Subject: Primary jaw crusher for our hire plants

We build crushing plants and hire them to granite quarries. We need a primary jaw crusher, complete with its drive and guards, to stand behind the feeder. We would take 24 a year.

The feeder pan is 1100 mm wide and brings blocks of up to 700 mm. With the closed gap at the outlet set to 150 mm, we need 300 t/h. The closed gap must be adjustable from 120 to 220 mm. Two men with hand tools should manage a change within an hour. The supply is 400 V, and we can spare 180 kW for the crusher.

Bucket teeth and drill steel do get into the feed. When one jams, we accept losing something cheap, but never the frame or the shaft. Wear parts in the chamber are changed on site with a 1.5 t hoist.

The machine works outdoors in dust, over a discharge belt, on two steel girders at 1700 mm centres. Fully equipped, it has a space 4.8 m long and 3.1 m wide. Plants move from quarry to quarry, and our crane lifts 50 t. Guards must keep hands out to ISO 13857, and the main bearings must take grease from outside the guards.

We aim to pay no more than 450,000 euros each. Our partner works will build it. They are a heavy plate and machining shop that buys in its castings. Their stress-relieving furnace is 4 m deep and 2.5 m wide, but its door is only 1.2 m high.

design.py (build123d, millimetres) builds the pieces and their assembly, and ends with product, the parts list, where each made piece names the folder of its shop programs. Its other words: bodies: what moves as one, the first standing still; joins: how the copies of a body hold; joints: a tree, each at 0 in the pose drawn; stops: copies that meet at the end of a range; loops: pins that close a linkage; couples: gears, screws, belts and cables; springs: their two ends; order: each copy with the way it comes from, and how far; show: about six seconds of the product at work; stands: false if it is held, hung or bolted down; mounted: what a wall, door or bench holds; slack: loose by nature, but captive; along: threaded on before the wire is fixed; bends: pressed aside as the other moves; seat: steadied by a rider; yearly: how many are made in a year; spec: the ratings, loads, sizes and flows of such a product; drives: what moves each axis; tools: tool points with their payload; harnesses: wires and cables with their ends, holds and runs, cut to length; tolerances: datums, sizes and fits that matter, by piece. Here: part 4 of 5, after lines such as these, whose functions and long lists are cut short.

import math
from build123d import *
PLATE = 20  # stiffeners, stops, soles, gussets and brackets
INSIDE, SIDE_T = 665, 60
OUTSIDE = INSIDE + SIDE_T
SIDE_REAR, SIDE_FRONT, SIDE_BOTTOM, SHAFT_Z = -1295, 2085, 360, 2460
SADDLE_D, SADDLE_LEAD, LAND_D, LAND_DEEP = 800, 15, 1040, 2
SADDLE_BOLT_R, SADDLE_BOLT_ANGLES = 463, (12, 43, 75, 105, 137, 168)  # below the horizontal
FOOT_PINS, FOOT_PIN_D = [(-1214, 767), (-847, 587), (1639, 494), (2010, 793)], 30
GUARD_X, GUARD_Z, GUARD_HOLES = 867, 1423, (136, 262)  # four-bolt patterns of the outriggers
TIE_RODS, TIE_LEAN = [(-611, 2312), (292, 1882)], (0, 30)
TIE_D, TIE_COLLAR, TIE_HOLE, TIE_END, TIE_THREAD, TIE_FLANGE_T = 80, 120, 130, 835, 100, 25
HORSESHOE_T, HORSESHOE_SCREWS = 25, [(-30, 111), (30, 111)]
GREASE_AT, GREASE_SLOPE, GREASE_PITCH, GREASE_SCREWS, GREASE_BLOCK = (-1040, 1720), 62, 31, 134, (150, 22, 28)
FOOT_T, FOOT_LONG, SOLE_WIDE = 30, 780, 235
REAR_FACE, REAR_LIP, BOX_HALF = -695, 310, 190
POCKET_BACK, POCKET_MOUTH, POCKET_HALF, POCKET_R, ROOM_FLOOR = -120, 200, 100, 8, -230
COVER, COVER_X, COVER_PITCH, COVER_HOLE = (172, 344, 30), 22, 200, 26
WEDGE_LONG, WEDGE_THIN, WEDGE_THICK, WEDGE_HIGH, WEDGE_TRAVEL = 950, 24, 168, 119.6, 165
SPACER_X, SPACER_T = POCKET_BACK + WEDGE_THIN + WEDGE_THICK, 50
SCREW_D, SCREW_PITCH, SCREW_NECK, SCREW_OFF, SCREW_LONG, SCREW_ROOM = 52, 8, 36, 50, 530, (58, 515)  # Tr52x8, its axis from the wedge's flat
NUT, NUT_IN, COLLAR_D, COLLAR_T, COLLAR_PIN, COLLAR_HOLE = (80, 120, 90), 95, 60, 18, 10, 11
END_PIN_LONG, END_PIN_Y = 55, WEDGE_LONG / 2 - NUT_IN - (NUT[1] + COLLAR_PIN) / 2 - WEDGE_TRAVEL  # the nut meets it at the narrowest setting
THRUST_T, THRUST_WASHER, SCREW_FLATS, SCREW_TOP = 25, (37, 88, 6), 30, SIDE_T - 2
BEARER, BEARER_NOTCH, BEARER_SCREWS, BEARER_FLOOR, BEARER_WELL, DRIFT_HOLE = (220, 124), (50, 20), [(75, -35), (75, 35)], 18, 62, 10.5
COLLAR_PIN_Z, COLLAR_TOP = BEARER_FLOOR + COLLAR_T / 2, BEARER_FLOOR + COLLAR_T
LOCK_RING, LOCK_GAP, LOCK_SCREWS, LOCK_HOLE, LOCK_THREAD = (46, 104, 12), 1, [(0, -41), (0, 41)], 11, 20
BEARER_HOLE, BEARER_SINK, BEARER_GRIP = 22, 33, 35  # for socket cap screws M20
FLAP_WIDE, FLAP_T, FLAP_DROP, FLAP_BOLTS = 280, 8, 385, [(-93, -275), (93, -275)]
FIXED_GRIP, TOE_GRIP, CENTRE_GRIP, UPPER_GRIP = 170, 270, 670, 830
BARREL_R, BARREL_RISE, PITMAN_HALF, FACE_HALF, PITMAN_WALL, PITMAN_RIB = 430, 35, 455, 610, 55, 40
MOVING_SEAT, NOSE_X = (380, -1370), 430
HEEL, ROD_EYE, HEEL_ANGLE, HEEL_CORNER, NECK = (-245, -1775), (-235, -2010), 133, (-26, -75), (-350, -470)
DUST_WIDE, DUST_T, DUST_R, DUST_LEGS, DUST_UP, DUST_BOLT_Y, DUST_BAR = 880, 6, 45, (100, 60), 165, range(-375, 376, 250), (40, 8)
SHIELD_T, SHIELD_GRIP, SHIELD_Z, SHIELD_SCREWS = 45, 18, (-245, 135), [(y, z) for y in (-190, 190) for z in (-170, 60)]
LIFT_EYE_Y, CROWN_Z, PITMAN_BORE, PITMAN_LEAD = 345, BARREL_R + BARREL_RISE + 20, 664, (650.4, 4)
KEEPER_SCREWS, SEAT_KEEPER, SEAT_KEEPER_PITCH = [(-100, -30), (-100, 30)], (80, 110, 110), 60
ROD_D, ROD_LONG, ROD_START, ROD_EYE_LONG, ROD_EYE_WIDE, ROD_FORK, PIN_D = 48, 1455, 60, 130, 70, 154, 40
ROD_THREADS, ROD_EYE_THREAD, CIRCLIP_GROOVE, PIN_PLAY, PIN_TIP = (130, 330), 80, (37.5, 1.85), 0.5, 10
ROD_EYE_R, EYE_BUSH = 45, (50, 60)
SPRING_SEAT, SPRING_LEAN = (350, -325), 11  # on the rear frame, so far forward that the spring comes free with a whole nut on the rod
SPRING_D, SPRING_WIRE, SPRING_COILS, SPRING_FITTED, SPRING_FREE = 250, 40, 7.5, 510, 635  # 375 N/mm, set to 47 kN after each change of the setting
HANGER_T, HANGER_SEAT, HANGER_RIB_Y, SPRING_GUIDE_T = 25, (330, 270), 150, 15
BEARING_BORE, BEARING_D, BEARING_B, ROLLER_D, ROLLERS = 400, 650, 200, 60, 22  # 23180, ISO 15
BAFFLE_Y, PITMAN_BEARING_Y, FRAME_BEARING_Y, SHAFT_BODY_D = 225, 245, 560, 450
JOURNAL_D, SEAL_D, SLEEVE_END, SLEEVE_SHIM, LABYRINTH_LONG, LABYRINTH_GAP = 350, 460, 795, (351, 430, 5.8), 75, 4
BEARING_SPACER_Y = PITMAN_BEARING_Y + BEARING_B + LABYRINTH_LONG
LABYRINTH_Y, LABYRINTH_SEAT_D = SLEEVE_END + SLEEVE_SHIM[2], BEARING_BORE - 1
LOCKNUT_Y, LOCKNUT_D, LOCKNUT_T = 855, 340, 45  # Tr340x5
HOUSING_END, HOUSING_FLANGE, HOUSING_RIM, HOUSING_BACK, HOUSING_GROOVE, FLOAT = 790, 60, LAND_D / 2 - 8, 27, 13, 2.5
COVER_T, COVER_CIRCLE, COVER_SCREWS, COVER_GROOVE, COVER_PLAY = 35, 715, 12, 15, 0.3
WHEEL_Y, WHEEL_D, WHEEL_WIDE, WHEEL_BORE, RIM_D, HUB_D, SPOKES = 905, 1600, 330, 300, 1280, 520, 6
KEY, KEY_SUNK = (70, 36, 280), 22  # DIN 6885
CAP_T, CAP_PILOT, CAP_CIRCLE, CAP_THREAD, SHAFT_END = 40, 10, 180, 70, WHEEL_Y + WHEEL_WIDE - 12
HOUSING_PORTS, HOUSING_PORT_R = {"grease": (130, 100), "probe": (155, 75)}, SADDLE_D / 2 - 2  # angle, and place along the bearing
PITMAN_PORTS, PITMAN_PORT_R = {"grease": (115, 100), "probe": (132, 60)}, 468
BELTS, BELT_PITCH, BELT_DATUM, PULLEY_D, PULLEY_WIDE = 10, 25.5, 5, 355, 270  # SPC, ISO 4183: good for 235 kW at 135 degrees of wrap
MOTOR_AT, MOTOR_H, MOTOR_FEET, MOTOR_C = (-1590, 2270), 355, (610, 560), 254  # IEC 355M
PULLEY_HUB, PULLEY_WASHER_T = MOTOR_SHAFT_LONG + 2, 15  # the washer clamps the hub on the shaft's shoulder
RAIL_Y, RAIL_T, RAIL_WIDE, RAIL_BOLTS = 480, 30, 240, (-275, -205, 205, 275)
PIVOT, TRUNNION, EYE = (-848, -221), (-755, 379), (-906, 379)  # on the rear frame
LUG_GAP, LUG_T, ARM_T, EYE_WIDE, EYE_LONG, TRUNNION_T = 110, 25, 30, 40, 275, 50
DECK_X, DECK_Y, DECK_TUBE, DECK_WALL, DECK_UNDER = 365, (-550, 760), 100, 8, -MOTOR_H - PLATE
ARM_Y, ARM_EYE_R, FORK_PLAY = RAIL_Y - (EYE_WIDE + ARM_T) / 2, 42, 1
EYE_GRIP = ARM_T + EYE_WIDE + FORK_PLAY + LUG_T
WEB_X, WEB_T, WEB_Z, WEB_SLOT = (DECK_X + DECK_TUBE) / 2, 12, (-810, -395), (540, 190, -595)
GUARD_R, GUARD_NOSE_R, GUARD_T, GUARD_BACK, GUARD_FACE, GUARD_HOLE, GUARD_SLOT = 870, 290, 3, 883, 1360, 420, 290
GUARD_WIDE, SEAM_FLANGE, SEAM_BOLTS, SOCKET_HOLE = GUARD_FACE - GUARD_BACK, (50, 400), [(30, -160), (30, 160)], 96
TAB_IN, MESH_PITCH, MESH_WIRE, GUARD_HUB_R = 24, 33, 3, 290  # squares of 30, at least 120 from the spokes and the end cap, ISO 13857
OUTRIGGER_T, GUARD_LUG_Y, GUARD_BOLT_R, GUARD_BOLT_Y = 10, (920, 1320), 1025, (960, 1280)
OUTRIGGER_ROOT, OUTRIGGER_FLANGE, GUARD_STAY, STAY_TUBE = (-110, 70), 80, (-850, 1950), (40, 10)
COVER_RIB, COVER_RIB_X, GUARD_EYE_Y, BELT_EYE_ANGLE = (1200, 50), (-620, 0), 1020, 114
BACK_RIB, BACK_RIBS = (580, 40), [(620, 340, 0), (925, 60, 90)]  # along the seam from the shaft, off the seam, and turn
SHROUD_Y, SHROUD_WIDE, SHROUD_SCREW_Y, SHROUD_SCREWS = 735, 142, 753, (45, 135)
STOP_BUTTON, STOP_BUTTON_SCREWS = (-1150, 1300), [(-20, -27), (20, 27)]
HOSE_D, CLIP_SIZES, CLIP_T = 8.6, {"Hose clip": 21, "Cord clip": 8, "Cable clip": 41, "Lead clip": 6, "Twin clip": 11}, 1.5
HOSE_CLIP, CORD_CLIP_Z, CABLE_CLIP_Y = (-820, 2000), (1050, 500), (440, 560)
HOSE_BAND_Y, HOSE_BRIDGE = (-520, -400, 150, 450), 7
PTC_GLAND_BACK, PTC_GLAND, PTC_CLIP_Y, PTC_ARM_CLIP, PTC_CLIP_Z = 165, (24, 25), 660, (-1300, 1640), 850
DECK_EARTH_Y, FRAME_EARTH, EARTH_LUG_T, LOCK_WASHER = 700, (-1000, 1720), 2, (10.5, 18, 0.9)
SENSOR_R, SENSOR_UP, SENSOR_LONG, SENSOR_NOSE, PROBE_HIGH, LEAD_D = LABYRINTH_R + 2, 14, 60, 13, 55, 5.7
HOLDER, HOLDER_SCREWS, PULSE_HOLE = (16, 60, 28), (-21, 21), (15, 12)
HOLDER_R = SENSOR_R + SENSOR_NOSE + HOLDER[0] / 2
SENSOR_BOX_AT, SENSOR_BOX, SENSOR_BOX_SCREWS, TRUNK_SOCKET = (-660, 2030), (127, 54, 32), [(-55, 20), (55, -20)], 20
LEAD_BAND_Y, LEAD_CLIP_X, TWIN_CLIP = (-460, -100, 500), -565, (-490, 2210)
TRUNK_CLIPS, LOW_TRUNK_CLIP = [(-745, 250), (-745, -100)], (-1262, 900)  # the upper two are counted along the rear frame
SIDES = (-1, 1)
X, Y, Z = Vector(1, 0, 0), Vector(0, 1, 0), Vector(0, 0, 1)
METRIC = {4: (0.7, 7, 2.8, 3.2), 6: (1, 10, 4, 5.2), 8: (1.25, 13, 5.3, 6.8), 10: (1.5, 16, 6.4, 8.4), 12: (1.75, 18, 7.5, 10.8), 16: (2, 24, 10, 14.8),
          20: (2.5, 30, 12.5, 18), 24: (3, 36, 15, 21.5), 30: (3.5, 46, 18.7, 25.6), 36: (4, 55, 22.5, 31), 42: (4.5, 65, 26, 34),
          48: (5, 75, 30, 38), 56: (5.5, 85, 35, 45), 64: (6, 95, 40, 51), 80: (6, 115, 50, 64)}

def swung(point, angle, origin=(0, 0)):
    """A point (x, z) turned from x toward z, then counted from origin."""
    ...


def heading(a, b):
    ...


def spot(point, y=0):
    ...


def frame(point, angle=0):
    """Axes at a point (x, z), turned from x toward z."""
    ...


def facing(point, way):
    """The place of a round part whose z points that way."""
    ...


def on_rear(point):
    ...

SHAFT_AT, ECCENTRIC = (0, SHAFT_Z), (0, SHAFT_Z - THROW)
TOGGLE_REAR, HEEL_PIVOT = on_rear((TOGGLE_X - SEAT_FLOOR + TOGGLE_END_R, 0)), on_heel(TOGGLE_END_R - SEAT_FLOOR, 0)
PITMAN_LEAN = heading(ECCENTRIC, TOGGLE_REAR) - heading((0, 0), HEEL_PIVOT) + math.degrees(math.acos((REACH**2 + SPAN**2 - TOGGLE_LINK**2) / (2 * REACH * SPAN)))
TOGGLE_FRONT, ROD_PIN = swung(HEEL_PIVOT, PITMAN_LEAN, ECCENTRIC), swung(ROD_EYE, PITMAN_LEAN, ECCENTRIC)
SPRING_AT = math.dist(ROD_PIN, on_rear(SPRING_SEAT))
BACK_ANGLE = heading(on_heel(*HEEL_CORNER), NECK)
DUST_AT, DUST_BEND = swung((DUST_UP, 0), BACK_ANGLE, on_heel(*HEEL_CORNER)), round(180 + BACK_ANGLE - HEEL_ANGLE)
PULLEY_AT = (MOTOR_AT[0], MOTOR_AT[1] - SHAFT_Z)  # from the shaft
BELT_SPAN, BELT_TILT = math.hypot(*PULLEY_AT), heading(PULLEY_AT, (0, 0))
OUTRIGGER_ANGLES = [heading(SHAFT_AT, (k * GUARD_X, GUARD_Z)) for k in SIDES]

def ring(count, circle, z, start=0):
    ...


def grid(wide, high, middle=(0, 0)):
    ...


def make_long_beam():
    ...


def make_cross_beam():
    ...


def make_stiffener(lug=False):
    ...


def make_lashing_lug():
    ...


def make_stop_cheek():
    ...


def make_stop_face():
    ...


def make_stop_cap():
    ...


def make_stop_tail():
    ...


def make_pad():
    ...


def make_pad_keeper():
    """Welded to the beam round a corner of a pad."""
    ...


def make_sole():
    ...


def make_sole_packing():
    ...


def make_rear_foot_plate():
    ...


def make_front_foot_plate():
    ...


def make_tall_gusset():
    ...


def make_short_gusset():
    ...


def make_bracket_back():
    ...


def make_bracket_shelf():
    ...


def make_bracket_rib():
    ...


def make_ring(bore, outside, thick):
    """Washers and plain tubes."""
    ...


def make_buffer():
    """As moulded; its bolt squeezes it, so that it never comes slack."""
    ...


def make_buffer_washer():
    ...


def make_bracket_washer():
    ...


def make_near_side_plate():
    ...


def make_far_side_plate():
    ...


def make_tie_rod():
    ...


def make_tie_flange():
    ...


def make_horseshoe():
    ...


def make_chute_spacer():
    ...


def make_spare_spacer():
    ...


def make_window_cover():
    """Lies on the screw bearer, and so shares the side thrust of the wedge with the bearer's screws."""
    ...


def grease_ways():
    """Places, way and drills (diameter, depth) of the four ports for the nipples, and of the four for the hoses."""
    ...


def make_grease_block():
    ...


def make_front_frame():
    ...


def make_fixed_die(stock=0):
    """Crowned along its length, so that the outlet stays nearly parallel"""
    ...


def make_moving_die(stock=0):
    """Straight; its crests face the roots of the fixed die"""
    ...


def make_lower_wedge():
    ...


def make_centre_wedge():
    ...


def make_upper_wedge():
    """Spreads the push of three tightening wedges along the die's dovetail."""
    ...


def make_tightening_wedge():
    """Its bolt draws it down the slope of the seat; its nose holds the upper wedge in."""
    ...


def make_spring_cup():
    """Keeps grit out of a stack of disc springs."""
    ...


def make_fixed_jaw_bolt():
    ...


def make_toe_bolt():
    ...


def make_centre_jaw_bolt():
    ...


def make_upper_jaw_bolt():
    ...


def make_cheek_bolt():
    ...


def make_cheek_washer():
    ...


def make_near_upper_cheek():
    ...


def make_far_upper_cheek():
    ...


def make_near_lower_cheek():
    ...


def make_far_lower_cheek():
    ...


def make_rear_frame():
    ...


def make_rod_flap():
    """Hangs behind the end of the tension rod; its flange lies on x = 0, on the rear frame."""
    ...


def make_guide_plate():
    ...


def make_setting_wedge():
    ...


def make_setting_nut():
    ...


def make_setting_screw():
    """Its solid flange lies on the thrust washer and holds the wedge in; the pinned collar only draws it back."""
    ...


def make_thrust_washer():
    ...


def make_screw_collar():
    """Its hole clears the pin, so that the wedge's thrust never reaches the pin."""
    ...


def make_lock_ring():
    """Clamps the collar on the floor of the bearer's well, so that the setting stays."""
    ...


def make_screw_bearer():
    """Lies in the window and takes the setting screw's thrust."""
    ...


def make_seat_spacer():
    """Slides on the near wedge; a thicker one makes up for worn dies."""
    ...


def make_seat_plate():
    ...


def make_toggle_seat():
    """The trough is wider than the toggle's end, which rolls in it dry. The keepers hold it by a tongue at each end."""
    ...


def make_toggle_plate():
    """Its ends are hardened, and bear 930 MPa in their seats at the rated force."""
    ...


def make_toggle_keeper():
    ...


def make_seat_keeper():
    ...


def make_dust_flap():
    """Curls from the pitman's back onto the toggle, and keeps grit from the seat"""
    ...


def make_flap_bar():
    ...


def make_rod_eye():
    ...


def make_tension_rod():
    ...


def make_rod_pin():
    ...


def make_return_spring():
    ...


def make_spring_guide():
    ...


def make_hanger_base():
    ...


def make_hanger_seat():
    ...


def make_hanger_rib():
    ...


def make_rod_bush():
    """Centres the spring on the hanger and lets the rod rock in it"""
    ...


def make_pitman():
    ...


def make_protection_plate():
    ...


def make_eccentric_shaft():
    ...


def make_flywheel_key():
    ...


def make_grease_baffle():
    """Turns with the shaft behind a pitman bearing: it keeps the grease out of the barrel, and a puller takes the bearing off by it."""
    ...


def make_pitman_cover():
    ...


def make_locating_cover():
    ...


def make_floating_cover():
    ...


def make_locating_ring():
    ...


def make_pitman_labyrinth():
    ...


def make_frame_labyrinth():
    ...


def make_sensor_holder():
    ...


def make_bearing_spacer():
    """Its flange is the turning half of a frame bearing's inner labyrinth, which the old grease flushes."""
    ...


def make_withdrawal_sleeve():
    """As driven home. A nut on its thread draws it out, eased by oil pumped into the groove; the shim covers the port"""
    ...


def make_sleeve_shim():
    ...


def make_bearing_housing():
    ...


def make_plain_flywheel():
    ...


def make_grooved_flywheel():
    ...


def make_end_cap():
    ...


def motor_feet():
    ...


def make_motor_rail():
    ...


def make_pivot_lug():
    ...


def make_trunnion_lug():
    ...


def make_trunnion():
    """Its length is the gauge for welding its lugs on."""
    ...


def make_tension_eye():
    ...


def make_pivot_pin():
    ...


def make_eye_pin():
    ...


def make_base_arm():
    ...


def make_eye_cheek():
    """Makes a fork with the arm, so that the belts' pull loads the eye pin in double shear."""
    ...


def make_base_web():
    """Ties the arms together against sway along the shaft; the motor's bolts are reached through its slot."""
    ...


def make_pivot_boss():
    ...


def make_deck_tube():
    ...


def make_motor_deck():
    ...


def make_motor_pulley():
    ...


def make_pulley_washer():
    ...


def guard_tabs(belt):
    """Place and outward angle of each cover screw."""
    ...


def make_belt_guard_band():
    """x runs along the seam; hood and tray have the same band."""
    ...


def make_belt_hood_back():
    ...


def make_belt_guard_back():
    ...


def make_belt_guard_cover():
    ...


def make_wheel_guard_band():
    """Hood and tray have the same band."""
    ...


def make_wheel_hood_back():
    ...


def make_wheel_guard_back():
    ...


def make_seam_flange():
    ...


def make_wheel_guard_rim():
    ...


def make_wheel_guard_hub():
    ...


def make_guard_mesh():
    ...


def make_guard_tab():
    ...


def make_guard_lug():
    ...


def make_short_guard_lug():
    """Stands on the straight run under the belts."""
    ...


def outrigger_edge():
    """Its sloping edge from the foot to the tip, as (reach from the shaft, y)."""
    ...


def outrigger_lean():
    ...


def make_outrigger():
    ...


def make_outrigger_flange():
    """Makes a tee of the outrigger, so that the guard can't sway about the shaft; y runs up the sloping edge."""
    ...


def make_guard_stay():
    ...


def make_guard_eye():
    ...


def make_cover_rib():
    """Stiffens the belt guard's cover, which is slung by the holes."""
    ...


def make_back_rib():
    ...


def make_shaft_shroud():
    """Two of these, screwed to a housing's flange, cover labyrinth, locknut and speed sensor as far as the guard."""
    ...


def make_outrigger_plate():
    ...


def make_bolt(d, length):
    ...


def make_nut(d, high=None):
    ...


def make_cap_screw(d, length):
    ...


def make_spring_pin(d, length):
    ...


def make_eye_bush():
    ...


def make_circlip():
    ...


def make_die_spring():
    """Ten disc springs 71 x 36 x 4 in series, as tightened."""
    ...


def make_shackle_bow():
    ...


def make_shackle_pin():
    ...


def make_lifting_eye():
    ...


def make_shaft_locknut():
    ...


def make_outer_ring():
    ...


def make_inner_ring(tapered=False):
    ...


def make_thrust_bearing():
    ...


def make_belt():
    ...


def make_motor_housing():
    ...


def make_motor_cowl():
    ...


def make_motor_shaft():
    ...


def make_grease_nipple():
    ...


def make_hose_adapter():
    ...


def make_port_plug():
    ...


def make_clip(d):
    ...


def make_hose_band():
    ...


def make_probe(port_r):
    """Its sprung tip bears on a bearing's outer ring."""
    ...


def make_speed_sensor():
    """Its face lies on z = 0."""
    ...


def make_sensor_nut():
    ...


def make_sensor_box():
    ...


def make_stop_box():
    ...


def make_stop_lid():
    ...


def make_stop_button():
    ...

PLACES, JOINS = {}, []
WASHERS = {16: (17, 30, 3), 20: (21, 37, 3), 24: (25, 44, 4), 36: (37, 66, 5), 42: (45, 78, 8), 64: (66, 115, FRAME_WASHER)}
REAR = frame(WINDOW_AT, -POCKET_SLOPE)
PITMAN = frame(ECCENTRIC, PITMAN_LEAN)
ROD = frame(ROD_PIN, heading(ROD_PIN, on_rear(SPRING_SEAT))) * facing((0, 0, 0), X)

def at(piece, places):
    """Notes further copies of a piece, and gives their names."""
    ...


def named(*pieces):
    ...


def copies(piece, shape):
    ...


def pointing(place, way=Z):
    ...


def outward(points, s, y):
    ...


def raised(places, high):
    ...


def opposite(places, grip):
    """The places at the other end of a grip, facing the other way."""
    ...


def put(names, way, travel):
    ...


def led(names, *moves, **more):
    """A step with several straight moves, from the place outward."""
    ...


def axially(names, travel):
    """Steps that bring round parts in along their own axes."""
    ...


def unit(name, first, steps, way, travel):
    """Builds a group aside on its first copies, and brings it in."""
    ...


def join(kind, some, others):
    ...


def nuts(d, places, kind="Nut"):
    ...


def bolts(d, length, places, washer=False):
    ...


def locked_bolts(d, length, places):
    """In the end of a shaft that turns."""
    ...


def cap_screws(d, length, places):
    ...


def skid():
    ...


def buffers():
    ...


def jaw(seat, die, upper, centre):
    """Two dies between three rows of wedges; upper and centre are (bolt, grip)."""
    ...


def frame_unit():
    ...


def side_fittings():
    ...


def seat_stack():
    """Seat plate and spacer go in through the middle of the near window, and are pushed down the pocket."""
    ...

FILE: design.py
def setting_screw(side, place):
    screw, collar = at("Setting screw", [place]), at("Screw collar", [place * Pos(0, 0, COLLAR_PIN_Z) * Rot(0, 0, 90)])
    pin = at("Collar pin", [place * facing((-COLLAR_D / 2, 0, COLLAR_PIN_Z), X)])
    end_pin = at("End pin", [place * facing((0, -END_PIN_LONG / 2, END_PIN_Y - INSIDE), Y)])
    join("press", pin + end_pin, screw)
    steps = axially(at("Thrust washer", raised([place], -THRUST_WASHER[2])), 70) + axially(at("Screw bearer", [place]), 70) + axially(collar, 70) + axially(pin, 150)
    steps += axially(at("Lock ring", raised([place], COLLAR_TOP)), 40) + cap_screws(10, 30, [place * Pos(x, y, COLLAR_TOP + LOCK_RING[2]) for x, y in LOCK_SCREWS])
    return unit(f"{side} setting screw", screw, steps, pointing(place), SCREW_LONG) + axially(end_pin, 100)


def setting_gear():
    steps = seat_stack()
    for s, side, flat in ((1, "far", POCKET_BACK), (-1, "near", SPACER_X)):
        wedge = REAR * Pos(flat, 0, 0) * Rot(0, 0, 90 - 90 * s)
        nut = at("Setting nut", [wedge * Pos(SCREW_OFF, WEDGE_LONG / 2 - NUT_IN, 0)])
        bearer, cover = wedge * facing((SCREW_OFF, INSIDE, 0), Y), REAR * facing((COVER_X, s * OUTSIDE, 0), s * Y)
        steps += unit(f"{side} wedge", at("Setting wedge", [wedge]), axially(nut, 110) + setting_screw(side, bearer), s * Y, 1300)
        steps += cap_screws(20, 70, [bearer * Pos(x, y, BEARER_GRIP) for x, y in BEARER_SCREWS])
        steps += axially(at("Window cover", [cover]), 60) + bolts(24, 65, [cover * Pos(0, k * COVER_PITCH / 2, COVER[2]) for k in SIDES], washer=True)
    toggle = frame(TOGGLE_REAR, heading(TOGGLE_REAR, TOGGLE_FRONT))
    return steps + put(at("Toggle plate", [toggle]), pointing(toggle, X), 200)


def toggle_seat(place):
    return put(at("Toggle seat", [place]), pointing(place, X), 80)


def shaft_unit():
    """Both pitman bearings are shrunk on at the bench; then the shaft slides into the warmed barrel."""
    shaft, steps = at("Eccentric shaft", outward([SHAFT_AT], -1, 0)), []
    for s in SIDES:
        place = outward([ECCENTRIC], s, PITMAN_BEARING_Y)
        outer, inner = at("Bearing outer ring", place), at("Bearing inner ring", place)
        join("press", outer, ["Pitman-1"])
        join("press", inner, shaft)
        steps += axially(at("Grease baffle", outward([ECCENTRIC], s, BAFFLE_Y)), 1050) + put(outer + inner, s * Y, 1000)
    return unit("shaft with its bearings", shaft, steps, -Y, 1800)


def covered(cover, labyrinth, s, y, labyrinth_y):
    place = outward([ECCENTRIC if y == PITMAN_HALF else SHAFT_AT], s, y)[0] * Rot(0, 0, -s * PITMAN_LEAN * (y == PITMAN_HALF))
    return [*axially(at(cover, [place]), 900), *bolts(20, 65, [place * Pos(p) for p in ring(COVER_SCREWS, COVER_CIRCLE, COVER_T, 15)]),
            *axially(at(labyrinth, raised([place], labyrinth_y - y)), 900)]


def pitman_fittings():
    heel = PITMAN * frame(HEEL, HEEL_ANGLE)
    steps = toggle_seat(heel) + shaft_unit()
    for s in SIDES:
        steps += put(at("Toggle keeper", [heel * Pos(0, s * (PITMAN_HALF + PLATE / 2), 0)]), s * Y, 50)
        steps += bolts(20, 50, [heel * p for p in outward(KEEPER_SCREWS, s, PITMAN_HALF + PLATE)])
        steps += axially(at("Lifting eye", [PITMAN * Pos(0, s * LIFT_EYE_Y, CROWN_Z)]), 90)
        steps += covered("Pitman cover", "Pitman labyrinth", s, PITMAN_HALF, PITMAN_BEARING_Y + BEARING_B)
        for (piece, travel), (angle, y) in zip((("Hose adapter", 20), ("Long probe", 160)), PITMAN_PORTS.values()):
            steps += axially(at(piece, [PITMAN * frame((0, 0), angle) * facing((PITMAN_PORT_R, s * (PITMAN_BEARING_Y + y), 0), X)]), travel)
    steps += jaw(PITMAN * frame(MOVING_SEAT), "Moving die", ("Upper jaw bolt", UPPER_GRIP), ("Centre jaw bolt", CENTRE_GRIP))
    back = PITMAN * frame(DUST_AT, BACK_ANGLE)
    steps += axially(at("Dust flap", [back]), 50) + put(at("Flap bar", raised([back], DUST_T)), pointing(back, X), 60)
    steps += bolts(12, 35, [back * Pos(0, y, DUST_T + DUST_BAR[1]) for y in DUST_BOLT_Y])
    steps += put(at("Protection plate", [PITMAN * Pos(NOSE_X, 0, 0)]), pointing(PITMAN, X), 100)
    return steps + cap_screws(24, 60, [PITMAN * facing((NOSE_X + SHIELD_GRIP, y, z), X) for y, z in SHIELD_SCREWS])

def frame_bearings():
    steps = []
    for s, cover in zip(SIDES, ("Floating cover", "Locating cover")):
        place = outward([SHAFT_AT], s, FRAME_BEARING_Y)
        housing, sleeve, outer, inner = (at(piece, place) for piece in ("Bearing housing", "Withdrawal sleeve", "Frame outer ring", "Tapered inner ring"))
        join("press", sleeve, inner + ["Eccentric shaft-1"])
        steps += axially(at("Bearing spacer", outward([SHAFT_AT], s, BEARING_SPACER_Y)), 750) + axially(housing, 750)
        if s > 0:
            steps += axially(at("Locating ring", raised(place, -FLOAT)), 700)
        steps += put(outer + inner, s * Y, 700) + axially(sleeve, 700) + axially(at("Sleeve shim", outward([SHAFT_AT], s, SLEEVE_END)), 500)
        steps += covered(cover, "Frame labyrinth", s, HOUSING_END, LABYRINTH_Y) + axially(at("Shaft locknut", outward([SHAFT_AT], s, LOCKNUT_Y)), 400)
        for piece, (angle, z) in zip(("Hose adapter", "Short probe"), HOUSING_PORTS.values()):
            front, rear = [place[0] * Rot(0, 0, a) * facing((HOUSING_PORT_R, 0, z), X) for a in (angle, 180 - angle)[::s]]
            steps += axially(at("Port plug", [front]) + at(piece, [rear]), 90)
    return steps


def tie_rods():
    """Each rod slides in through the side plates; horseshoes then fill the gaps behind its collars."""
    steps = axially(at("Tie rod", outward(TIE_RODS, -1, 0)), 1600)
    for s in SIDES:
        rear, front = [frame(rod, -lean) * Pos(0, s * (INSIDE - HORSESHOE_T / 2), 0) for rod, lean in zip(TIE_RODS, TIE_LEAN)]
        heads, ends = outward(HORSESHOE_SCREWS, -s, HORSESHOE_T / 2), outward(TIE_RODS, s, OUTSIDE)
        steps += put(at("Horseshoe", [rear]), Z, 130) + bolts(20, 90, [rear * head for head in heads])
        steps += led(at("Horseshoe", [front]), -700 * X, (-1000, 0, 330), turn={"at": spot(TIE_RODS[1]), "axis": list(-Y), "angle": 90 + TIE_LEAN[1]})
        steps += led(at("Bolt M20x90", [front * head for head in heads]), -105 * s * Y, -1800 * X)
        steps += axially(at("Tie flange", ends), 170) + nuts(80, [p * Rot(0, 0, 30) for p in raised(ends, TIE_FLANGE_T)])
    return steps


def saddle_bolts():
    steps = []
    for s in SIDES:
        heads = outward([swung((SADDLE_BOLT_R, 0), -a, SHAFT_AT) for a in SADDLE_BOLT_ANGLES], s, OUTSIDE - LAND_DEEP + HOUSING_FLANGE)
        inside = at("Nut M42", opposite(heads, SIDE_T - LAND_DEEP + HOUSING_FLANGE))  # held behind the plate while the bolts are screwed in
        for low, high in ((1, 0), (4, 5)):
            steps += led([inside[low]], heads[high].position - heads[low].position, 200 * Z)
        steps += put(inside[2:4], -X, 1500) + put(inside[::5], Z, 200) + bolts(42, 170, heads, washer=True)
    return steps


def return_set():
    back, guide = pointing(ROD), SPRING_AT + SPRING_FITTED
    place = frame(ROD_PIN, heading(ROD_PIN, on_rear(SPRING_SEAT)))
    eye, bush = at("Rod eye", [place]), at("Eye bush", [place * facing((0, -EYE_BUSH[1] / 2, 0), Y)])
    join("press", bush, eye)
    screwed = put(at("Nut M48", [ROD * Pos(0, 0, ROD_EYE_LONG) * Rot(0, 0, 30)]), pointing(ROD, -Z), 130) + unit("rod eye", eye, axially(bush, 80), pointing(ROD, -Z), 80)
    steps = unit("tension rod", at("Tension rod", raised([ROD], ROD_START)), screwed, back, 1100) + pinned("Rod pin", outward([ROD_PIN], -1, ROD_FORK / 2), ROD_FORK, "Pitman-1")
    steps += axially(at("Grease nipple", raised([place], ROD_EYE_R)), 20)
    steps += put(at("Rod bush", [REAR * frame(SPRING_SEAT, SPRING_LEAN) * facing((0, 0, 0), -X)]), back, 830)
    for piece, high in (("Return spring", SPRING_AT), ("Spring guide", guide), ("Thrust bearing", guide + SPRING_GUIDE_T),
                        ("Nut M48", guide + SPRING_GUIDE_T + 22), ("Nut M48", guide + SPRING_GUIDE_T + 22 + METRIC[48][3])):
        steps += axially(at(piece, raised([ROD], high)), ROD_START + ROD_LONG + 60 - round(high))
    flap = REAR * Pos(REAR_FACE, 0, 0)
    return steps + put(at("Rod flap", [flap]), -X, 100) + bolts(20, 40, [flap * facing((-FLAP_T, y, z), -X) for y, z in FLAP_BOLTS], washer=True)


def pinned(pin, heads, grip, eye):
    pins, rings = at(pin, heads), at("Circlip", opposite(heads, grip + PIN_PLAY + 0.05))
    join("press", pins, [eye])
    join("snap", rings, pins)
    return axially(pins, grip + 15) + axially(rings, 15)


def motor_base():
    steps, back = [], pointing(REAR, -X)
    for s, side in zip(SIDES, ("near", "far")):
        middle = REAR * Pos(0, s * RAIL_Y, 0)
        rail = at("Motor rail", [middle * Pos(REAR_FACE, 0, 0)])
        lugs = [name for piece, p in (("Pivot lug", PIVOT), ("Trunnion lug", TRUNNION)) for name in at(piece, [middle * Pos(spot(p, k * (LUG_GAP + LUG_T) / 2)) for k in SIDES])]
        join("weld", lugs, rail)
        steps += unit(f"{side} motor rail", rail, put(lugs, back, 50), back, 100) + bolts(24, 65, [middle * facing((REAR_FACE - RAIL_T, 0, z), -X) for z in RAIL_BOLTS], washer=True)
        block = middle * frame(TRUNNION)
        upper, lower = (at("Nut M36", [block * facing(k * TRUNNION_T / 2 * X, k * X)]) for k in SIDES)
        threaded = [step for part in (upper, at("Trunnion", [block]), lower) for step in put(part, pointing(REAR, X), 220)]
        steps += unit(f"{side} belt tensioner", at("Tension eye", [middle * frame(EYE)]), threaded, back, 200)
        steps += bolts(24, 50, [block * facing(k * (LUG_GAP / 2 + LUG_T) * Y, k * Y) for k in SIDES])
    motor = frame(MOTOR_AT)
    deck, arms = at("Motor deck", raised([motor], -MOTOR_H)), at("Base arm", [motor * Pos(0, s * ARM_Y, 0) for s in SIDES])
    tubes = at("Deck tube", [motor * Pos(k * DECK_X / 2, DECK_Y[0], DECK_UNDER - DECK_TUBE / 2) for k in SIDES])
    bosses = at("Pivot boss", [p for s in SIDES for p in outward([on_rear(PIVOT)], s, RAIL_Y - EYE_WIDE / 2)])
    cheeks, web = at("Eye cheek", [motor * Pos(0, s * (ARM_Y + EYE_GRIP - (ARM_T + LUG_T) / 2), 0) for s in SIDES]), at("Base web", [motor * Pos(WEB_X, 0, 0)])
    join("weld", arms, deck + tubes + web)
    join("weld", tubes + cheeks, deck)
    join("weld", cheeks + web, tubes[1:])
    for a, b in zip(bosses, arms):
        join("weld", [a], [b])
    steps += unit("motor base", deck, put(tubes, -Z, 50) + put(arms, -Z, 150) + put(cheeks, -Z, 150) + put(web, X, 200) + axially(bosses, 50), back, 300)
    for s, inner_lug, arm in zip(SIDES, named("Pivot lug")[1:3], arms):
        steps += pinned("Pivot pin", opposite(outward([on_rear(PIVOT)], s, RAIL_Y), LUG_GAP / 2 + LUG_T), LUG_GAP + 2 * LUG_T, inner_lug)
        steps += pinned("Eye pin", opposite(outward([on_rear(EYE)], s, RAIL_Y), EYE_WIDE / 2 + ARM_T), EYE_GRIP, arm)
    place = outward([MOTOR_AT], 1, WHEEL_Y)
    heads = [Pos(MOTOR_AT[0] + x, y, MOTOR_AT[1] - MOTOR_H + 45) for x, y in motor_feet()]
    steps += put(at("Motor housing", place) + at("Motor cowl", place) + at("Motor shaft", place), Z, 100)
    tails, way_in = opposite(heads, 45 + PLATE), (-250 * Z, -700 * X)
    steps += led(at("Washer M24", tails), *way_in) + led(at("Bolt M24x110", raised(tails, WASHERS[24][2])), *way_in)
    return steps + axially(at("Washer M24", heads), 45) + axially(at("Self-locking nut M24", raised(heads, WASHERS[24][2])), 40)


def guard_seam(s):
    """Axes in the middle of the seam of the wheel guard (s = -1) or the belt guard, and at its two ends, with x outward."""
    middle = frame(SHAFT_AT, BELT_TILT * (s > 0)) * Pos(0, s * (GUARD_BACK + GUARD_WIDE / 2), 0)
    return middle, [middle * Pos(GUARD_R, 0, 0), middle * Rot(0, 0, 180) * Pos(BELT_SPAN + GUARD_NOSE_R if s > 0 else GUARD_R, 0, 0)]


def guard_half(s, k, fittings, way, travel):
    """Welds up a hood (k = 1) with its eye, or a tray with its lugs, and brings it in."""
    origin, (seam, ends), kind, over = frame(SHAFT_AT), guard_seam(s), "Belt" if s > 0 else "Wheel", Rot(90 - 90 * k, 0, 0)
    band, flanges = at(f"{kind} guard band", [seam * over]), at("Seam flange", [end * over for end in ends])
    back = at(f"{kind} hood back" if k > 0 else f"{kind} guard back", [origin * Rot(0, 0, 90 - 90 * s) * Pos(0, GUARD_BACK, 0)])
    tabs = at("Guard tab", [origin * frame(p, a) * Pos(0, s * GUARD_FACE, 0) * Rot(-90 * s, 0, 0) for p, a in guard_tabs(s > 0) if k * math.sin(math.radians(a)) > 0])
    join("weld", tabs + back + flanges + fittings, band)
    steps = put(tabs + flanges, s * Y, 50) + put(fittings, k * Z, 50) + put(back, -s * Y, 50)
    if s > 0:
        ribs = at("Back rib", [seam * Pos(0, -GUARD_WIDE / 2 - GUARD_T, 0) * frame((-x, k * z), turn) for x, z, turn in BACK_RIBS])
        join("weld", ribs, back)
        steps += put(ribs, -Y, 50)
    return unit(f"{kind.lower()} {'hood' if k > 0 else 'tray'}", band, steps, way, travel)


def hood(s):
    """It comes last and goes first: flywheels and pitman hang free under the crane."""
    eye = at("Guard eye", [frame(SHAFT_AT, (BELT_EYE_ANGLE - 90) * (s > 0)) * Pos(0, s * GUARD_EYE_Y, GUARD_R)])
    heads = [end * Pos(x, y, OUTRIGGER_T) for end in guard_seam(s)[1] for x, y in SEAM_BOLTS]
    return guard_half(s, 1, eye, Z, 1000) + bolts(12, 35, heads) + nuts(12, opposite(heads, 2 * OUTRIGGER_T), "Self-locking nut")


def shrouds(k):
    """The upper ones (k = 1) lift out with the guards in place."""
    steps = []
    for s in SIDES:
        place = outward([SHAFT_AT], s, SHROUD_Y)[0] * Rot(0, 0, 90 - 90 * k)
        seats = [place * Rot(0, 0, a) * facing((HOUSING_RIM + GUARD_T, 0, SHROUD_SCREW_Y - SHROUD_Y), X) for a in SHROUD_SCREWS]
        steps += put(at("Shaft shroud", [place]), Z if k > 0 else s * Y, 900) + axially(at("Lock washer", seats), 20) + bolts(10, 16, raised(seats, LOCK_WASHER[2]))
    return steps


def tray(s):
    """The lower half of a guard, on two outriggers."""
    steps = []
    rays = [frame(SHAFT_AT, angle) * Rot(90 - 90 * s, 0, 0) for angle in OUTRIGGER_ANGLES]
    for k, ray in zip(SIDES, rays):
        plate, arm = at("Outrigger plate", outward([(k * GUARD_X, GUARD_Z)], s, OUTSIDE)), at("Outrigger", [ray])
        flange = at("Outrigger flange", [ray * Pos(outrigger_edge()[0]) * Rot(0, 0, outrigger_lean())])
        join("weld", arm + flange, plate)
        join("weld", flange, arm)
        steps += unit(f"outrigger {arm[0][-1]}", plate, put(arm, s * Y, 50) + put(flange, s * Y, 50), s * Y, 100)
        screws = at("Bolt M20x40", outward(grid(*GUARD_HOLES, (k * GUARD_X, GUARD_Z)), s, OUTSIDE + OUTRIGGER_T))
        steps += axially(screws[::2], 45) + led(screws[1::2], 120 * s * Y, 150 * Z)
    lugs = at("Short guard lug" if s > 0 else "Guard lug", rays[:1]) + at("Guard lug", rays[1:])
    steps += guard_half(s, -1, lugs, s * Y, 600)
    heads = [ray * Pos(GUARD_BOLT_R, y, 1.5 * OUTRIGGER_T) for ray in rays for y in GUARD_BOLT_Y]
    return steps + bolts(20, 50, heads, washer=True) + nuts(20, opposite(heads, 2 * OUTRIGGER_T), "Self-locking nut")


def guard_stay():
    """Carries the belt guard's nose."""
    return put(at("Guard stay", outward([GUARD_STAY], 1, OUTSIDE)), -X, 200) + bolts(16, 200, outward([GUARD_STAY], 1, GUARD_BACK), washer=True)


def flywheels():
    steps = []
    for s, wheel in zip(SIDES, ("Plain flywheel", "Grooved flywheel")):
        end = outward([SHAFT_AT], s, WHEEL_Y + WHEEL_WIDE)
        steps += put(at("Flywheel key", [end[0] * Pos(0, WHEEL_BORE / 2 - KEY_SUNK, -WHEEL_WIDE / 2)]), Z, 60)
        steps += axially(at(wheel, outward([SHAFT_AT], s, WHEEL_Y)), 500) + axially(at("End cap", end), 150)
        steps += locked_bolts(36, 110, [end[0] * Pos(p) for p in ring(3, CAP_CIRCLE, CAP_T, 30)])
    return steps


def pulley():
    place = outward([MOTOR_AT], 1, WHEEL_Y)
    end = raised(place, PULLEY_HUB)
    return axially(at("Motor pulley", place), 500) + axially(at("Pulley washer", end), 300) + locked_bolts(24, 65, raised(end, PULLEY_WASHER_T))


def belts_and_covers():
    middle = WHEEL_Y + PULLEY_WIDE / 2
    belts = at("Belt", [p for k in range(BELTS) for p in outward([SHAFT_AT], 1, middle + (k - (BELTS - 1) / 2) * BELT_PITCH)])
    face = outward([SHAFT_AT], -1, GUARD_FACE)
    rim, hub, mesh = at("Wheel guard rim", face), at("Wheel guard hub", face), at("Guard mesh", raised(face, -MESH_WIRE))
    join("weld", mesh, rim + hub)
    cover, ribs = at("Belt guard cover", [Pos(0, GUARD_FACE, SHAFT_Z)]), at("Cover rib", [Pos(x, GUARD_FACE + GUARD_T, SHAFT_Z + x * PULLEY_AT[1] / PULLEY_AT[0]) for x in COVER_RIB_X])
    join("weld", ribs, cover)
    steps = [{"put": belts, "in_place": "wound"}]  # they are endless, and laid on with the motor swung forward
    steps += hood(-1) + hood(1) + shrouds(1)
    steps += unit("belt guard cover", cover, put(ribs, Y, 50), Y, 50) + unit("wheel guard cover", rim, put(mesh, Y, 50) + put(hub, -Y, 50), -Y, 50)
    for s in SIDES:
        seats = outward([(x, SHAFT_Z + z) for (x, z), _ in guard_tabs(s > 0)], s, GUARD_FACE + GUARD_T)
        steps += axially(at("Lock washer", seats), 20) + bolts(10, 16, raised(seats, LOCK_WASHER[2]))
    return steps


def services():
    block = outward([GREASE_AT], -1, OUTSIDE)[0] * Rot(0, 0, GREASE_SLOPE)
    fittings = [name for piece, (points, way, *_) in zip(("Grease nipple", "Hose adapter"), grease_ways()) for name in at(piece, [block * facing(p, -way) for p in points])]
    box = outward([STOP_BUTTON], 1, OUTSIDE)
    return [*unit("grease block", at("Grease block", [block]), axially(fittings, 20), -Y, 50), *cap_screws(6, 40, [block * Pos(k * GREASE_SCREWS / 2, 0, GREASE_BLOCK[2]) for k in SIDES]),
            *axially(at("Stop box", box), 50), *cap_screws(4, 10, [box[0] * Pos(x, y, 2.5) for x, y in STOP_BUTTON_SCREWS]),
            *put(at("Stop lid", box) + at("Stop button", box), Y, 50)]


def on_deck_edge(k, along):
    return [facing((MOTOR_AT[0] + k * DECK_X, y, MOTOR_AT[1] - MOTOR_H - PLATE / 2), k * X) for y in along]


def sensors():
    """The speed sensor on the drive side's cover, the box that gathers all leads, and the screws of the earth strap."""
    holder, box = outward([SHAFT_AT], 1, HOUSING_END + COVER_T)[0] * Pos(HOLDER_R, 0, 0), outward([SENSOR_BOX_AT], -1, -INSIDE)
    sensor = at("Speed sensor", [holder * facing((SENSOR_R - HOLDER_R, 0, SENSOR_UP), X)])
    clamp = at("Sensor nut", [holder * facing((k * HOLDER[0] / 2, 0, SENSOR_UP), k * X) for k in SIDES])
    steps = unit("speed sensor", at("Sensor holder", [holder]), axially(sensor, 40) + axially(clamp, 40), Y, 50)
    steps += cap_screws(6, 40, [holder * Pos(0, y, HOLDER[2]) for y in HOLDER_SCREWS])
    for piece, places in (("Sensor box", box), ("Cap screw M4x40", [box[0] * Pos(x, y, SENSOR_BOX[2]) for x, y in SENSOR_BOX_SCREWS])):
        steps += led(at(piece, places), -200 * Y, -300 * X, 1200 * Z)
    earths = on_deck_edge(1, [DECK_EARTH_Y]) + outward([FRAME_EARTH], 1, OUTSIDE)
    return steps + axially(at("Lock washer", earths), 20) + bolts(10, 20, raised(earths, LOCK_WASHER[2] + EARTH_LUG_T))


def clips():
    places = {
        "Hose clip": [outward([HOSE_CLIP], 1, -INSIDE)[0] * Rot(0, 0, 270 - GREASE_SLOPE)],
        "Cord clip": [*[facing((SIDE_REAR, INSIDE + SIDE_T / 2, z), -X) for z in CORD_CLIP_Z],
                      *[REAR * place * Rot(0, 0, 180) for place in outward(TRUNK_CLIPS, -1, -INSIDE)], *outward([LOW_TRUNK_CLIP], -1, -INSIDE)],
        "Lead clip": [Pos(LEAD_CLIP_X, INSIDE + SIDE_T / 2, SHAFT_Z) * Rot(0, 0, 180), *on_deck_edge(-1, [PTC_CLIP_Y]),
                      *outward([PTC_ARM_CLIP], 1, ARM_Y + ARM_T / 2), facing((SIDE_REAR, INSIDE + SIDE_T / 2, PTC_CLIP_Z), -X) * Rot(0, 0, 180)],
        "Twin clip": outward([TWIN_CLIP], -1, -INSIDE),
        "Cable clip": on_deck_edge(-1, CABLE_CLIP_Y),
    }
    bands = at("Hose band", [Pos(spot(TIE_RODS[0], y)) * Rot(0, turn, 0) for row, turn in ((HOSE_BAND_Y, 0), (LEAD_BAND_Y, -90)) for y in row])
    join("clamp", bands, ["Tie rod-1"])
    steps = [step for clip, some in places.items() for step in axially(at(clip, some), 50) + cap_screws(6, 12, raised(some, 2 * CLIP_T))]
    return steps + [{"put": bands, "in_place": "opened"}]


def with_names(module):
    """A module's steps, and the copies that it adds."""
    before = set(named(*PLACES))
    steps = module()
    return steps, [name for name in named(*PLACES) if name not in before]


ORDER = skid() + frame_unit() + buffers() + side_fittings() + setting_gear()
PITMAN_STEPS, ON_PITMAN = with_names(pitman_fittings)
ORDER += unit("pitman", at("Pitman", [PITMAN]), PITMAN_STEPS + frame_bearings(), Z, 2600)
ORDER[-1]["turn"] = {"at": spot(SHAFT_AT), "axis": [0, -1, 0], "angle": 2.5}  # lowered with its toe pulled forward, then let back onto the toggle
ORDER += tie_rods() + saddle_bolts() + return_set() + services() + motor_base() + sensors() + clips() + shrouds(-1) + tray(-1) + tray(1) + guard_stay()
WHEEL_STEPS, ON_SHAFT = with_names(flywheels)
PULLEY_STEPS, ON_ROTOR = with_names(pulley)
ORDER += WHEEL_STEPS + PULLEY_STEPS + belts_and_covers()
ON_SHAFT += named("Eccentric shaft", "Bearing inner ring", "Tapered inner ring", "Withdrawal sleeve", "Sleeve shim", "Bearing spacer", "Grease baffle",
                  "Pitman labyrinth", "Frame labyrinth", "Shaft locknut")
ON_SEAT = named("Seat spacer", "Seat plate", "Seat keeper", "Cap screw M16x110") + ["Toggle seat-1", "Screw bearer-2", "Thrust washer-2", "Lock ring-2"]
ON_SEAT += named("Cap screw M20x70")[2:] + named("Cap screw M10x30")[2:]

if __name__ == "__main__":
    assembly = Compound(children=[
        *copies("Long beam", make_long_beam()),  # Long beam
        *copies("Cross beam", make_cross_beam()),  # Cross beam
        *copies("Lashing lug", make_lashing_lug()),  # Lashing lug
        *copies("Stiffener", make_stiffener()),  # Stiffener
        *copies("Stop face", make_stop_face()),  # Stop face
        *copies("Stop cap", make_stop_cap()),  # Stop cap
        *copies("Stop cheek", make_stop_cheek()),  # Stop cheek
        *copies("Stop tail", make_stop_tail()),  # Stop tail
        *copies("Pad keeper", make_pad_keeper()),  # Pad keeper
        *copies("Far side plate", make_far_side_plate()),  # Far side plate
        *copies("Near side plate", make_near_side_plate()),  # Near side plate
        *copies("Fixed jaw bolt", make_fixed_jaw_bolt()),  # Fixed jaw bolt
        *copies("Die spring", make_die_spring()),  # Die spring
        *copies("Spring cup", make_spring_cup()),  # Spring cup
        *copies("Locknut M36", make_nut(36, 18)),  # Locknut M36
        *copies("Toe bolt", make_toe_bolt()),  # Toe bolt
        *copies("Centre wedge", make_centre_wedge()),  # Centre wedge
        *copies("Fixed die", make_fixed_die()),  # Fixed die
        *copies("Lower wedge", make_lower_wedge()),  # Lower wedge
        *copies("Upper wedge", make_upper_wedge()),  # Upper wedge
        *copies("Tightening wedge", make_tightening_wedge()),  # Tightening wedge
        *copies("Front frame", make_front_frame()),  # Front frame
        *copies("Guide plate", make_guide_plate()),  # Guide plate
        *copies("Stop pin", make_spring_pin(20, 60)),  # Stop pin
        *copies("Hanger base", make_hanger_base()),  # Hanger base
        *copies("Hanger seat", make_hanger_seat()),  # Hanger seat
        *copies("Hanger rib", make_hanger_rib()),  # Hanger rib
        *copies("Rear frame", make_rear_frame()),  # Rear frame
        *copies("Pad", make_pad()),  # Pad
        *copies("Sole", make_sole()),  # Sole
        *copies("Sole packing", make_sole_packing()),  # Sole packing
        *copies("Rear foot plate", make_rear_foot_plate()),  # Rear foot plate
        *copies("Tall gusset", make_tall_gusset()),  # Tall gusset
        *copies("Short gusset", make_short_gusset()),  # Short gusset
        *copies("Foot pin", make_spring_pin(FOOT_PIN_D, SIDE_T + FOOT_T)),  # Foot pin
        *copies("Front foot plate", make_front_foot_plate()),  # Front foot plate
        *copies("Bracket back", make_bracket_back()),  # Bracket back
        *copies("Bracket shelf", make_bracket_shelf()),  # Bracket shelf
        *copies("Bracket rib", make_bracket_rib()),  # Bracket rib
        *copies("Bracket washer", make_bracket_washer()),  # Bracket washer
        *copies("Buffer", make_buffer()),  # Buffer
        *copies("Buffer washer", make_buffer_washer()),  # Buffer washer
        *copies("Near lower cheek", make_near_lower_cheek()),  # Near lower cheek
        *copies("Near upper cheek", make_near_upper_cheek()),  # Near upper cheek
        *copies("Cheek washer", make_cheek_washer()),  # Cheek washer
        *copies("Cheek bolt", make_cheek_bolt()),  # Cheek bolt
        *copies("Chute spacer", make_chute_spacer()),  # Chute spacer
        *copies("Spare spacer", make_spare_spacer()),  # Spare spacer
        *copies("Shackle bow", make_shackle_bow()),  # Shackle bow
        *copies("Shackle pin", make_shackle_pin()),  # Shackle pin
        *copies("Far lower cheek", make_far_lower_cheek()),  # Far lower cheek
        *copies("Far upper cheek", make_far_upper_cheek()),  # Far upper cheek
        *copies("Setting nut", make_setting_nut()),  # Setting nut
        *copies("Setting wedge", make_setting_wedge()),  # Setting wedge
        *copies("Setting screw", make_setting_screw()),  # Setting screw
        *copies("Screw collar", make_screw_collar()),  # Screw collar
        *copies("Collar pin", make_spring_pin(COLLAR_PIN, COLLAR_D)),  # Collar pin
        *copies("End pin", make_spring_pin(COLLAR_PIN, END_PIN_LONG)),  # End pin
        *copies("Screw bearer", make_screw_bearer()),  # Screw bearer
        *copies("Thrust washer", make_thrust_washer()),  # Thrust washer
        *copies("Lock ring", make_lock_ring()),  # Lock ring
        *copies("Window cover", make_window_cover()),  # Window cover
        *copies("Seat spacer", make_seat_spacer()),  # Seat spacer
        *copies("Seat plate", make_seat_plate()),  # Seat plate
        *copies("Toggle seat", make_toggle_seat()),  # Toggle seat
        *copies("Seat keeper", make_seat_keeper()),  # Seat keeper
        *copies("Toggle plate", make_toggle_plate()),  # Toggle plate
        *copies("Eccentric shaft", make_eccentric_shaft()),  # Eccentric shaft
        *copies("Toggle keeper", make_toggle_keeper()),  # Toggle keeper
        *copies("Lifting eye", make_lifting_eye()),  # Lifting eye
        *copies("Grease baffle", make_grease_baffle()),  # Grease baffle
        *copies("Bearing outer ring", make_outer_ring()),  # Bearing outer ring
        *copies("Bearing inner ring", make_inner_ring()),  # Bearing inner ring
        *copies("Pitman cover", make_pitman_cover()),  # Pitman cover
        *copies("Pitman labyrinth", make_pitman_labyrinth()),  # Pitman labyrinth
        *copies("Hose adapter", make_hose_adapter()),  # Hose adapter
        *copies("Upper jaw bolt", make_upper_jaw_bolt()),  # Upper jaw bolt
        *copies("Centre jaw bolt", make_centre_jaw_bolt()),  # Centre jaw bolt
        *copies("Moving die", make_moving_die()),  # Moving die
        *copies("Dust flap", make_dust_flap()),  # Dust flap
        *copies("Flap bar", make_flap_bar()),  # Flap bar
        *copies("Protection plate", make_protection_plate()),  # Protection plate
        *copies("Pitman", make_pitman()),  # Pitman
        *copies("Bearing housing", make_bearing_housing()),  # Bearing housing
        *copies("Withdrawal sleeve", make_withdrawal_sleeve()),  # Withdrawal sleeve
        *copies("Sleeve shim", make_sleeve_shim()),  # Sleeve shim
        *copies("Locating ring", make_locating_ring()),  # Locating ring
        *copies("Frame outer ring", make_outer_ring()),  # Frame outer ring
        *copies("Tapered inner ring", make_inner_ring(tapered=True)),  # Tapered inner ring
        *copies("Bearing spacer", make_bearing_spacer()),  # Bearing spacer
        *copies("Floating cover", make_floating_cover()),  # Floating cover
        *copies("Frame labyrinth", make_frame_labyrinth()),  # Frame labyrinth
        *copies("Shaft locknut", make_shaft_locknut()),  # Shaft locknut
        *copies("Port plug", make_port_plug()),  # Port plug
        *copies("Locating cover", make_locating_cover()),  # Locating cover
        *copies("Tie rod", make_tie_rod()),  # Tie rod
        *copies("Horseshoe", make_horseshoe()),  # Horseshoe
        *copies("Tie flange", make_tie_flange()),  # Tie flange
        *copies("Rod eye", make_rod_eye()),  # Rod eye
        *copies("Eye bush", make_eye_bush()),  # Eye bush
        *copies("Tension rod", make_tension_rod()),  # Tension rod
        *copies("Rod pin", make_rod_pin()),  # Rod pin
        *copies("Circlip", make_circlip()),  # Circlip
        *copies("Rod bush", make_rod_bush()),  # Rod bush
        *copies("Return spring", make_return_spring()),  # Return spring
        *copies("Spring guide", make_spring_guide()),  # Spring guide
        *copies("Thrust bearing", make_thrust_bearing()),  # Thrust bearing
        *copies("Rod flap", make_rod_flap()),  # Rod flap
        *copies("Grease nipple", make_grease_nipple()),  # Grease nipple
        *copies("Grease block", make_grease_block()),  # Grease block
        *copies("Stop box", make_stop_box()),  # Stop box
        *copies("Stop lid", make_stop_lid()),  # Stop lid
        *copies("Stop button", make_stop_button()),  # Stop button
        *copies("Motor rail", make_motor_rail()),  # Motor rail
        *copies("Pivot lug", make_pivot_lug()),  # Pivot lug
        *copies("Trunnion lug", make_trunnion_lug()),  # Trunnion lug
        *copies("Trunnion", make_trunnion()),  # Trunnion
        *copies("Tension eye", make_tension_eye()),  # Tension eye
        *copies("Motor deck", make_motor_deck()),  # Motor deck
        *copies("Base arm", make_base_arm()),  # Base arm
        *copies("Eye cheek", make_eye_cheek()),  # Eye cheek
        *copies("Base web", make_base_web()),  # Base web
        *copies("Deck tube", make_deck_tube()),  # Deck tube
        *copies("Pivot boss", make_pivot_boss()),  # Pivot boss
        *copies("Pivot pin", make_pivot_pin()),  # Pivot pin
        *copies("Eye pin", make_eye_pin()),  # Eye pin
        *copies("Motor housing", make_motor_housing()),  # Motor housing
        *copies("Motor cowl", make_motor_cowl()),  # Motor cowl
        *copies("Motor shaft", make_motor_shaft()),  # Motor shaft
        *copies("Long probe", make_probe(PITMAN_PORT_R)),  # Long probe
        *copies("Short probe", make_probe(HOUSING_PORT_R)),  # Short probe
        *copies("Speed sensor", make_speed_sensor()),  # Speed sensor
        *copies("Sensor nut", make_sensor_nut()),  # Sensor nut
        *copies("Sensor holder", make_sensor_holder()),  # Sensor holder
        *copies("Sensor box", make_sensor_box()),  # Sensor box
        *copies("Lock washer", make_ring(*LOCK_WASHER)),  # Lock washer
        *copies("Hose band", make_hose_band()),  # Hose band
        *copies("Hose clip", make_clip(CLIP_SIZES["Hose clip"])),  # Hose clip
        *copies("Cord clip", make_clip(CLIP_SIZES["Cord clip"])),  # Cord clip
        *copies("Cable clip", make_clip(CLIP_SIZES["Cable clip"])),  # Cable clip
        *copies("Lead clip", make_clip(CLIP_SIZES["Lead clip"])),  # Lead clip
        *copies("Twin clip", make_clip(CLIP_SIZES["Twin clip"])),  # Twin clip
        *copies("Outrigger plate", make_outrigger_plate()),  # Outrigger plate
        *copies("Outrigger", make_outrigger()),  # Outrigger
        *copies("Outrigger flange", make_outrigger_flange()),  # Outrigger flange
        *copies("Wheel guard band", make_wheel_guard_band()),  # Wheel guard band
        *copies("Wheel guard back", make_wheel_guard_back()),  # Wheel guard back
        *copies("Wheel hood back", make_wheel_hood_back()),  # Wheel hood back
        *copies("Seam flange", make_seam_flange()),  # Seam flange
        *copies("Guard tab", make_guard_tab()),  # Guard tab
        *copies("Guard lug", make_guard_lug()),  # Guard lug

        *copies("Belt guard band", make_belt_guard_band()),  # Belt guard band
        *copies("Belt guard back", make_belt_guard_back()),  # Belt guard back
        *copies("Belt hood back", make_belt_hood_back()),  # Belt hood back
        *copies("Short guard lug", make_short_guard_lug()),  # Short guard lug
        *copies("Guard eye", make_guard_eye()),  # Guard eye
        *copies("Back rib", make_back_rib()),  # Back rib
        *copies("Shaft shroud", make_shaft_shroud()),  # Shaft shroud
        *copies("Guard stay", make_guard_stay()),  # Guard stay
        *copies("Flywheel key", make_flywheel_key()),  # Flywheel key
        *copies("Plain flywheel", make_plain_flywheel()),  # Plain flywheel
        *copies("End cap", make_end_cap()),  # End cap
        *copies("Grooved flywheel", make_grooved_flywheel()),  # Grooved flywheel
        *copies("Motor pulley", make_motor_pulley()),  # Motor pulley
        *copies("Pulley washer", make_pulley_washer()),  # Pulley washer
        *copies("Belt", make_belt()),  # Belt
        *copies("Wheel guard rim", make_wheel_guard_rim()),  # Wheel guard rim
        *copies("Wheel guard hub", make_wheel_guard_hub()),  # Wheel guard hub
        *copies("Guard mesh", make_guard_mesh()),  # Guard mesh
        *copies("Belt guard cover", make_belt_guard_cover()),  # Belt guard cover
        *copies("Cover rib", make_cover_rib()),  # Cover rib
        *copies("Bolt M10x16", make_bolt(10, 16)),  # Bolt M10x16
        *copies("Bolt M10x20", make_bolt(10, 20)),  # Bolt M10x20
        *copies("Bolt M12x35", make_bolt(12, 35)),  # Bolt M12x35
        *copies("Bolt M16x200", make_bolt(16, 200)),  # Bolt M16x200
        *copies("Bolt M20x40", make_bolt(20, 40)),  # Bolt M20x40
        *copies("Bolt M20x50", make_bolt(20, 50)),  # Bolt M20x50
        *copies("Bolt M20x65", make_bolt(20, 65)),  # Bolt M20x65
        *copies("Bolt M20x90", make_bolt(20, 90)),  # Bolt M20x90
        *copies("Bolt M24x50", make_bolt(24, 50)),  # Bolt M24x50
        *copies("Bolt M24x55", make_bolt(24, 55)),  # Bolt M24x55
        *copies("Bolt M24x65", make_bolt(24, 65)),  # Bolt M24x65
        *copies("Bolt M24x110", make_bolt(24, 110)),  # Bolt M24x110
        *copies("Bolt M24x130", make_bolt(24, 130)),  # Bolt M24x130
        *copies("Bolt M36x110", make_bolt(36, 110)),  # Bolt M36x110
        *copies("Bolt M42x170", make_bolt(42, 170)),  # Bolt M42x170
        *copies("Bolt M42x260", make_bolt(42, 260)),  # Bolt M42x260
        *copies("Bolt M48x120", make_bolt(48, 120)),  # Bolt M48x120
        *copies("Bolt M64x180", make_bolt(64, 180)),  # Bolt M64x180
        *copies("Bolt M64x220", make_bolt(64, 220)),  # Bolt M64x220
        *copies("Bolt M64x250", make_bolt(64, 250)),  # Bolt M64x250
        *copies("Cap screw M4x10", make_cap_screw(4, 10)),  # Cap screw M4x10
        *copies("Cap screw M4x40", make_cap_screw(4, 40)),  # Cap screw M4x40
        *copies("Cap screw M6x12", make_cap_screw(6, 12)),  # Cap screw M6x12
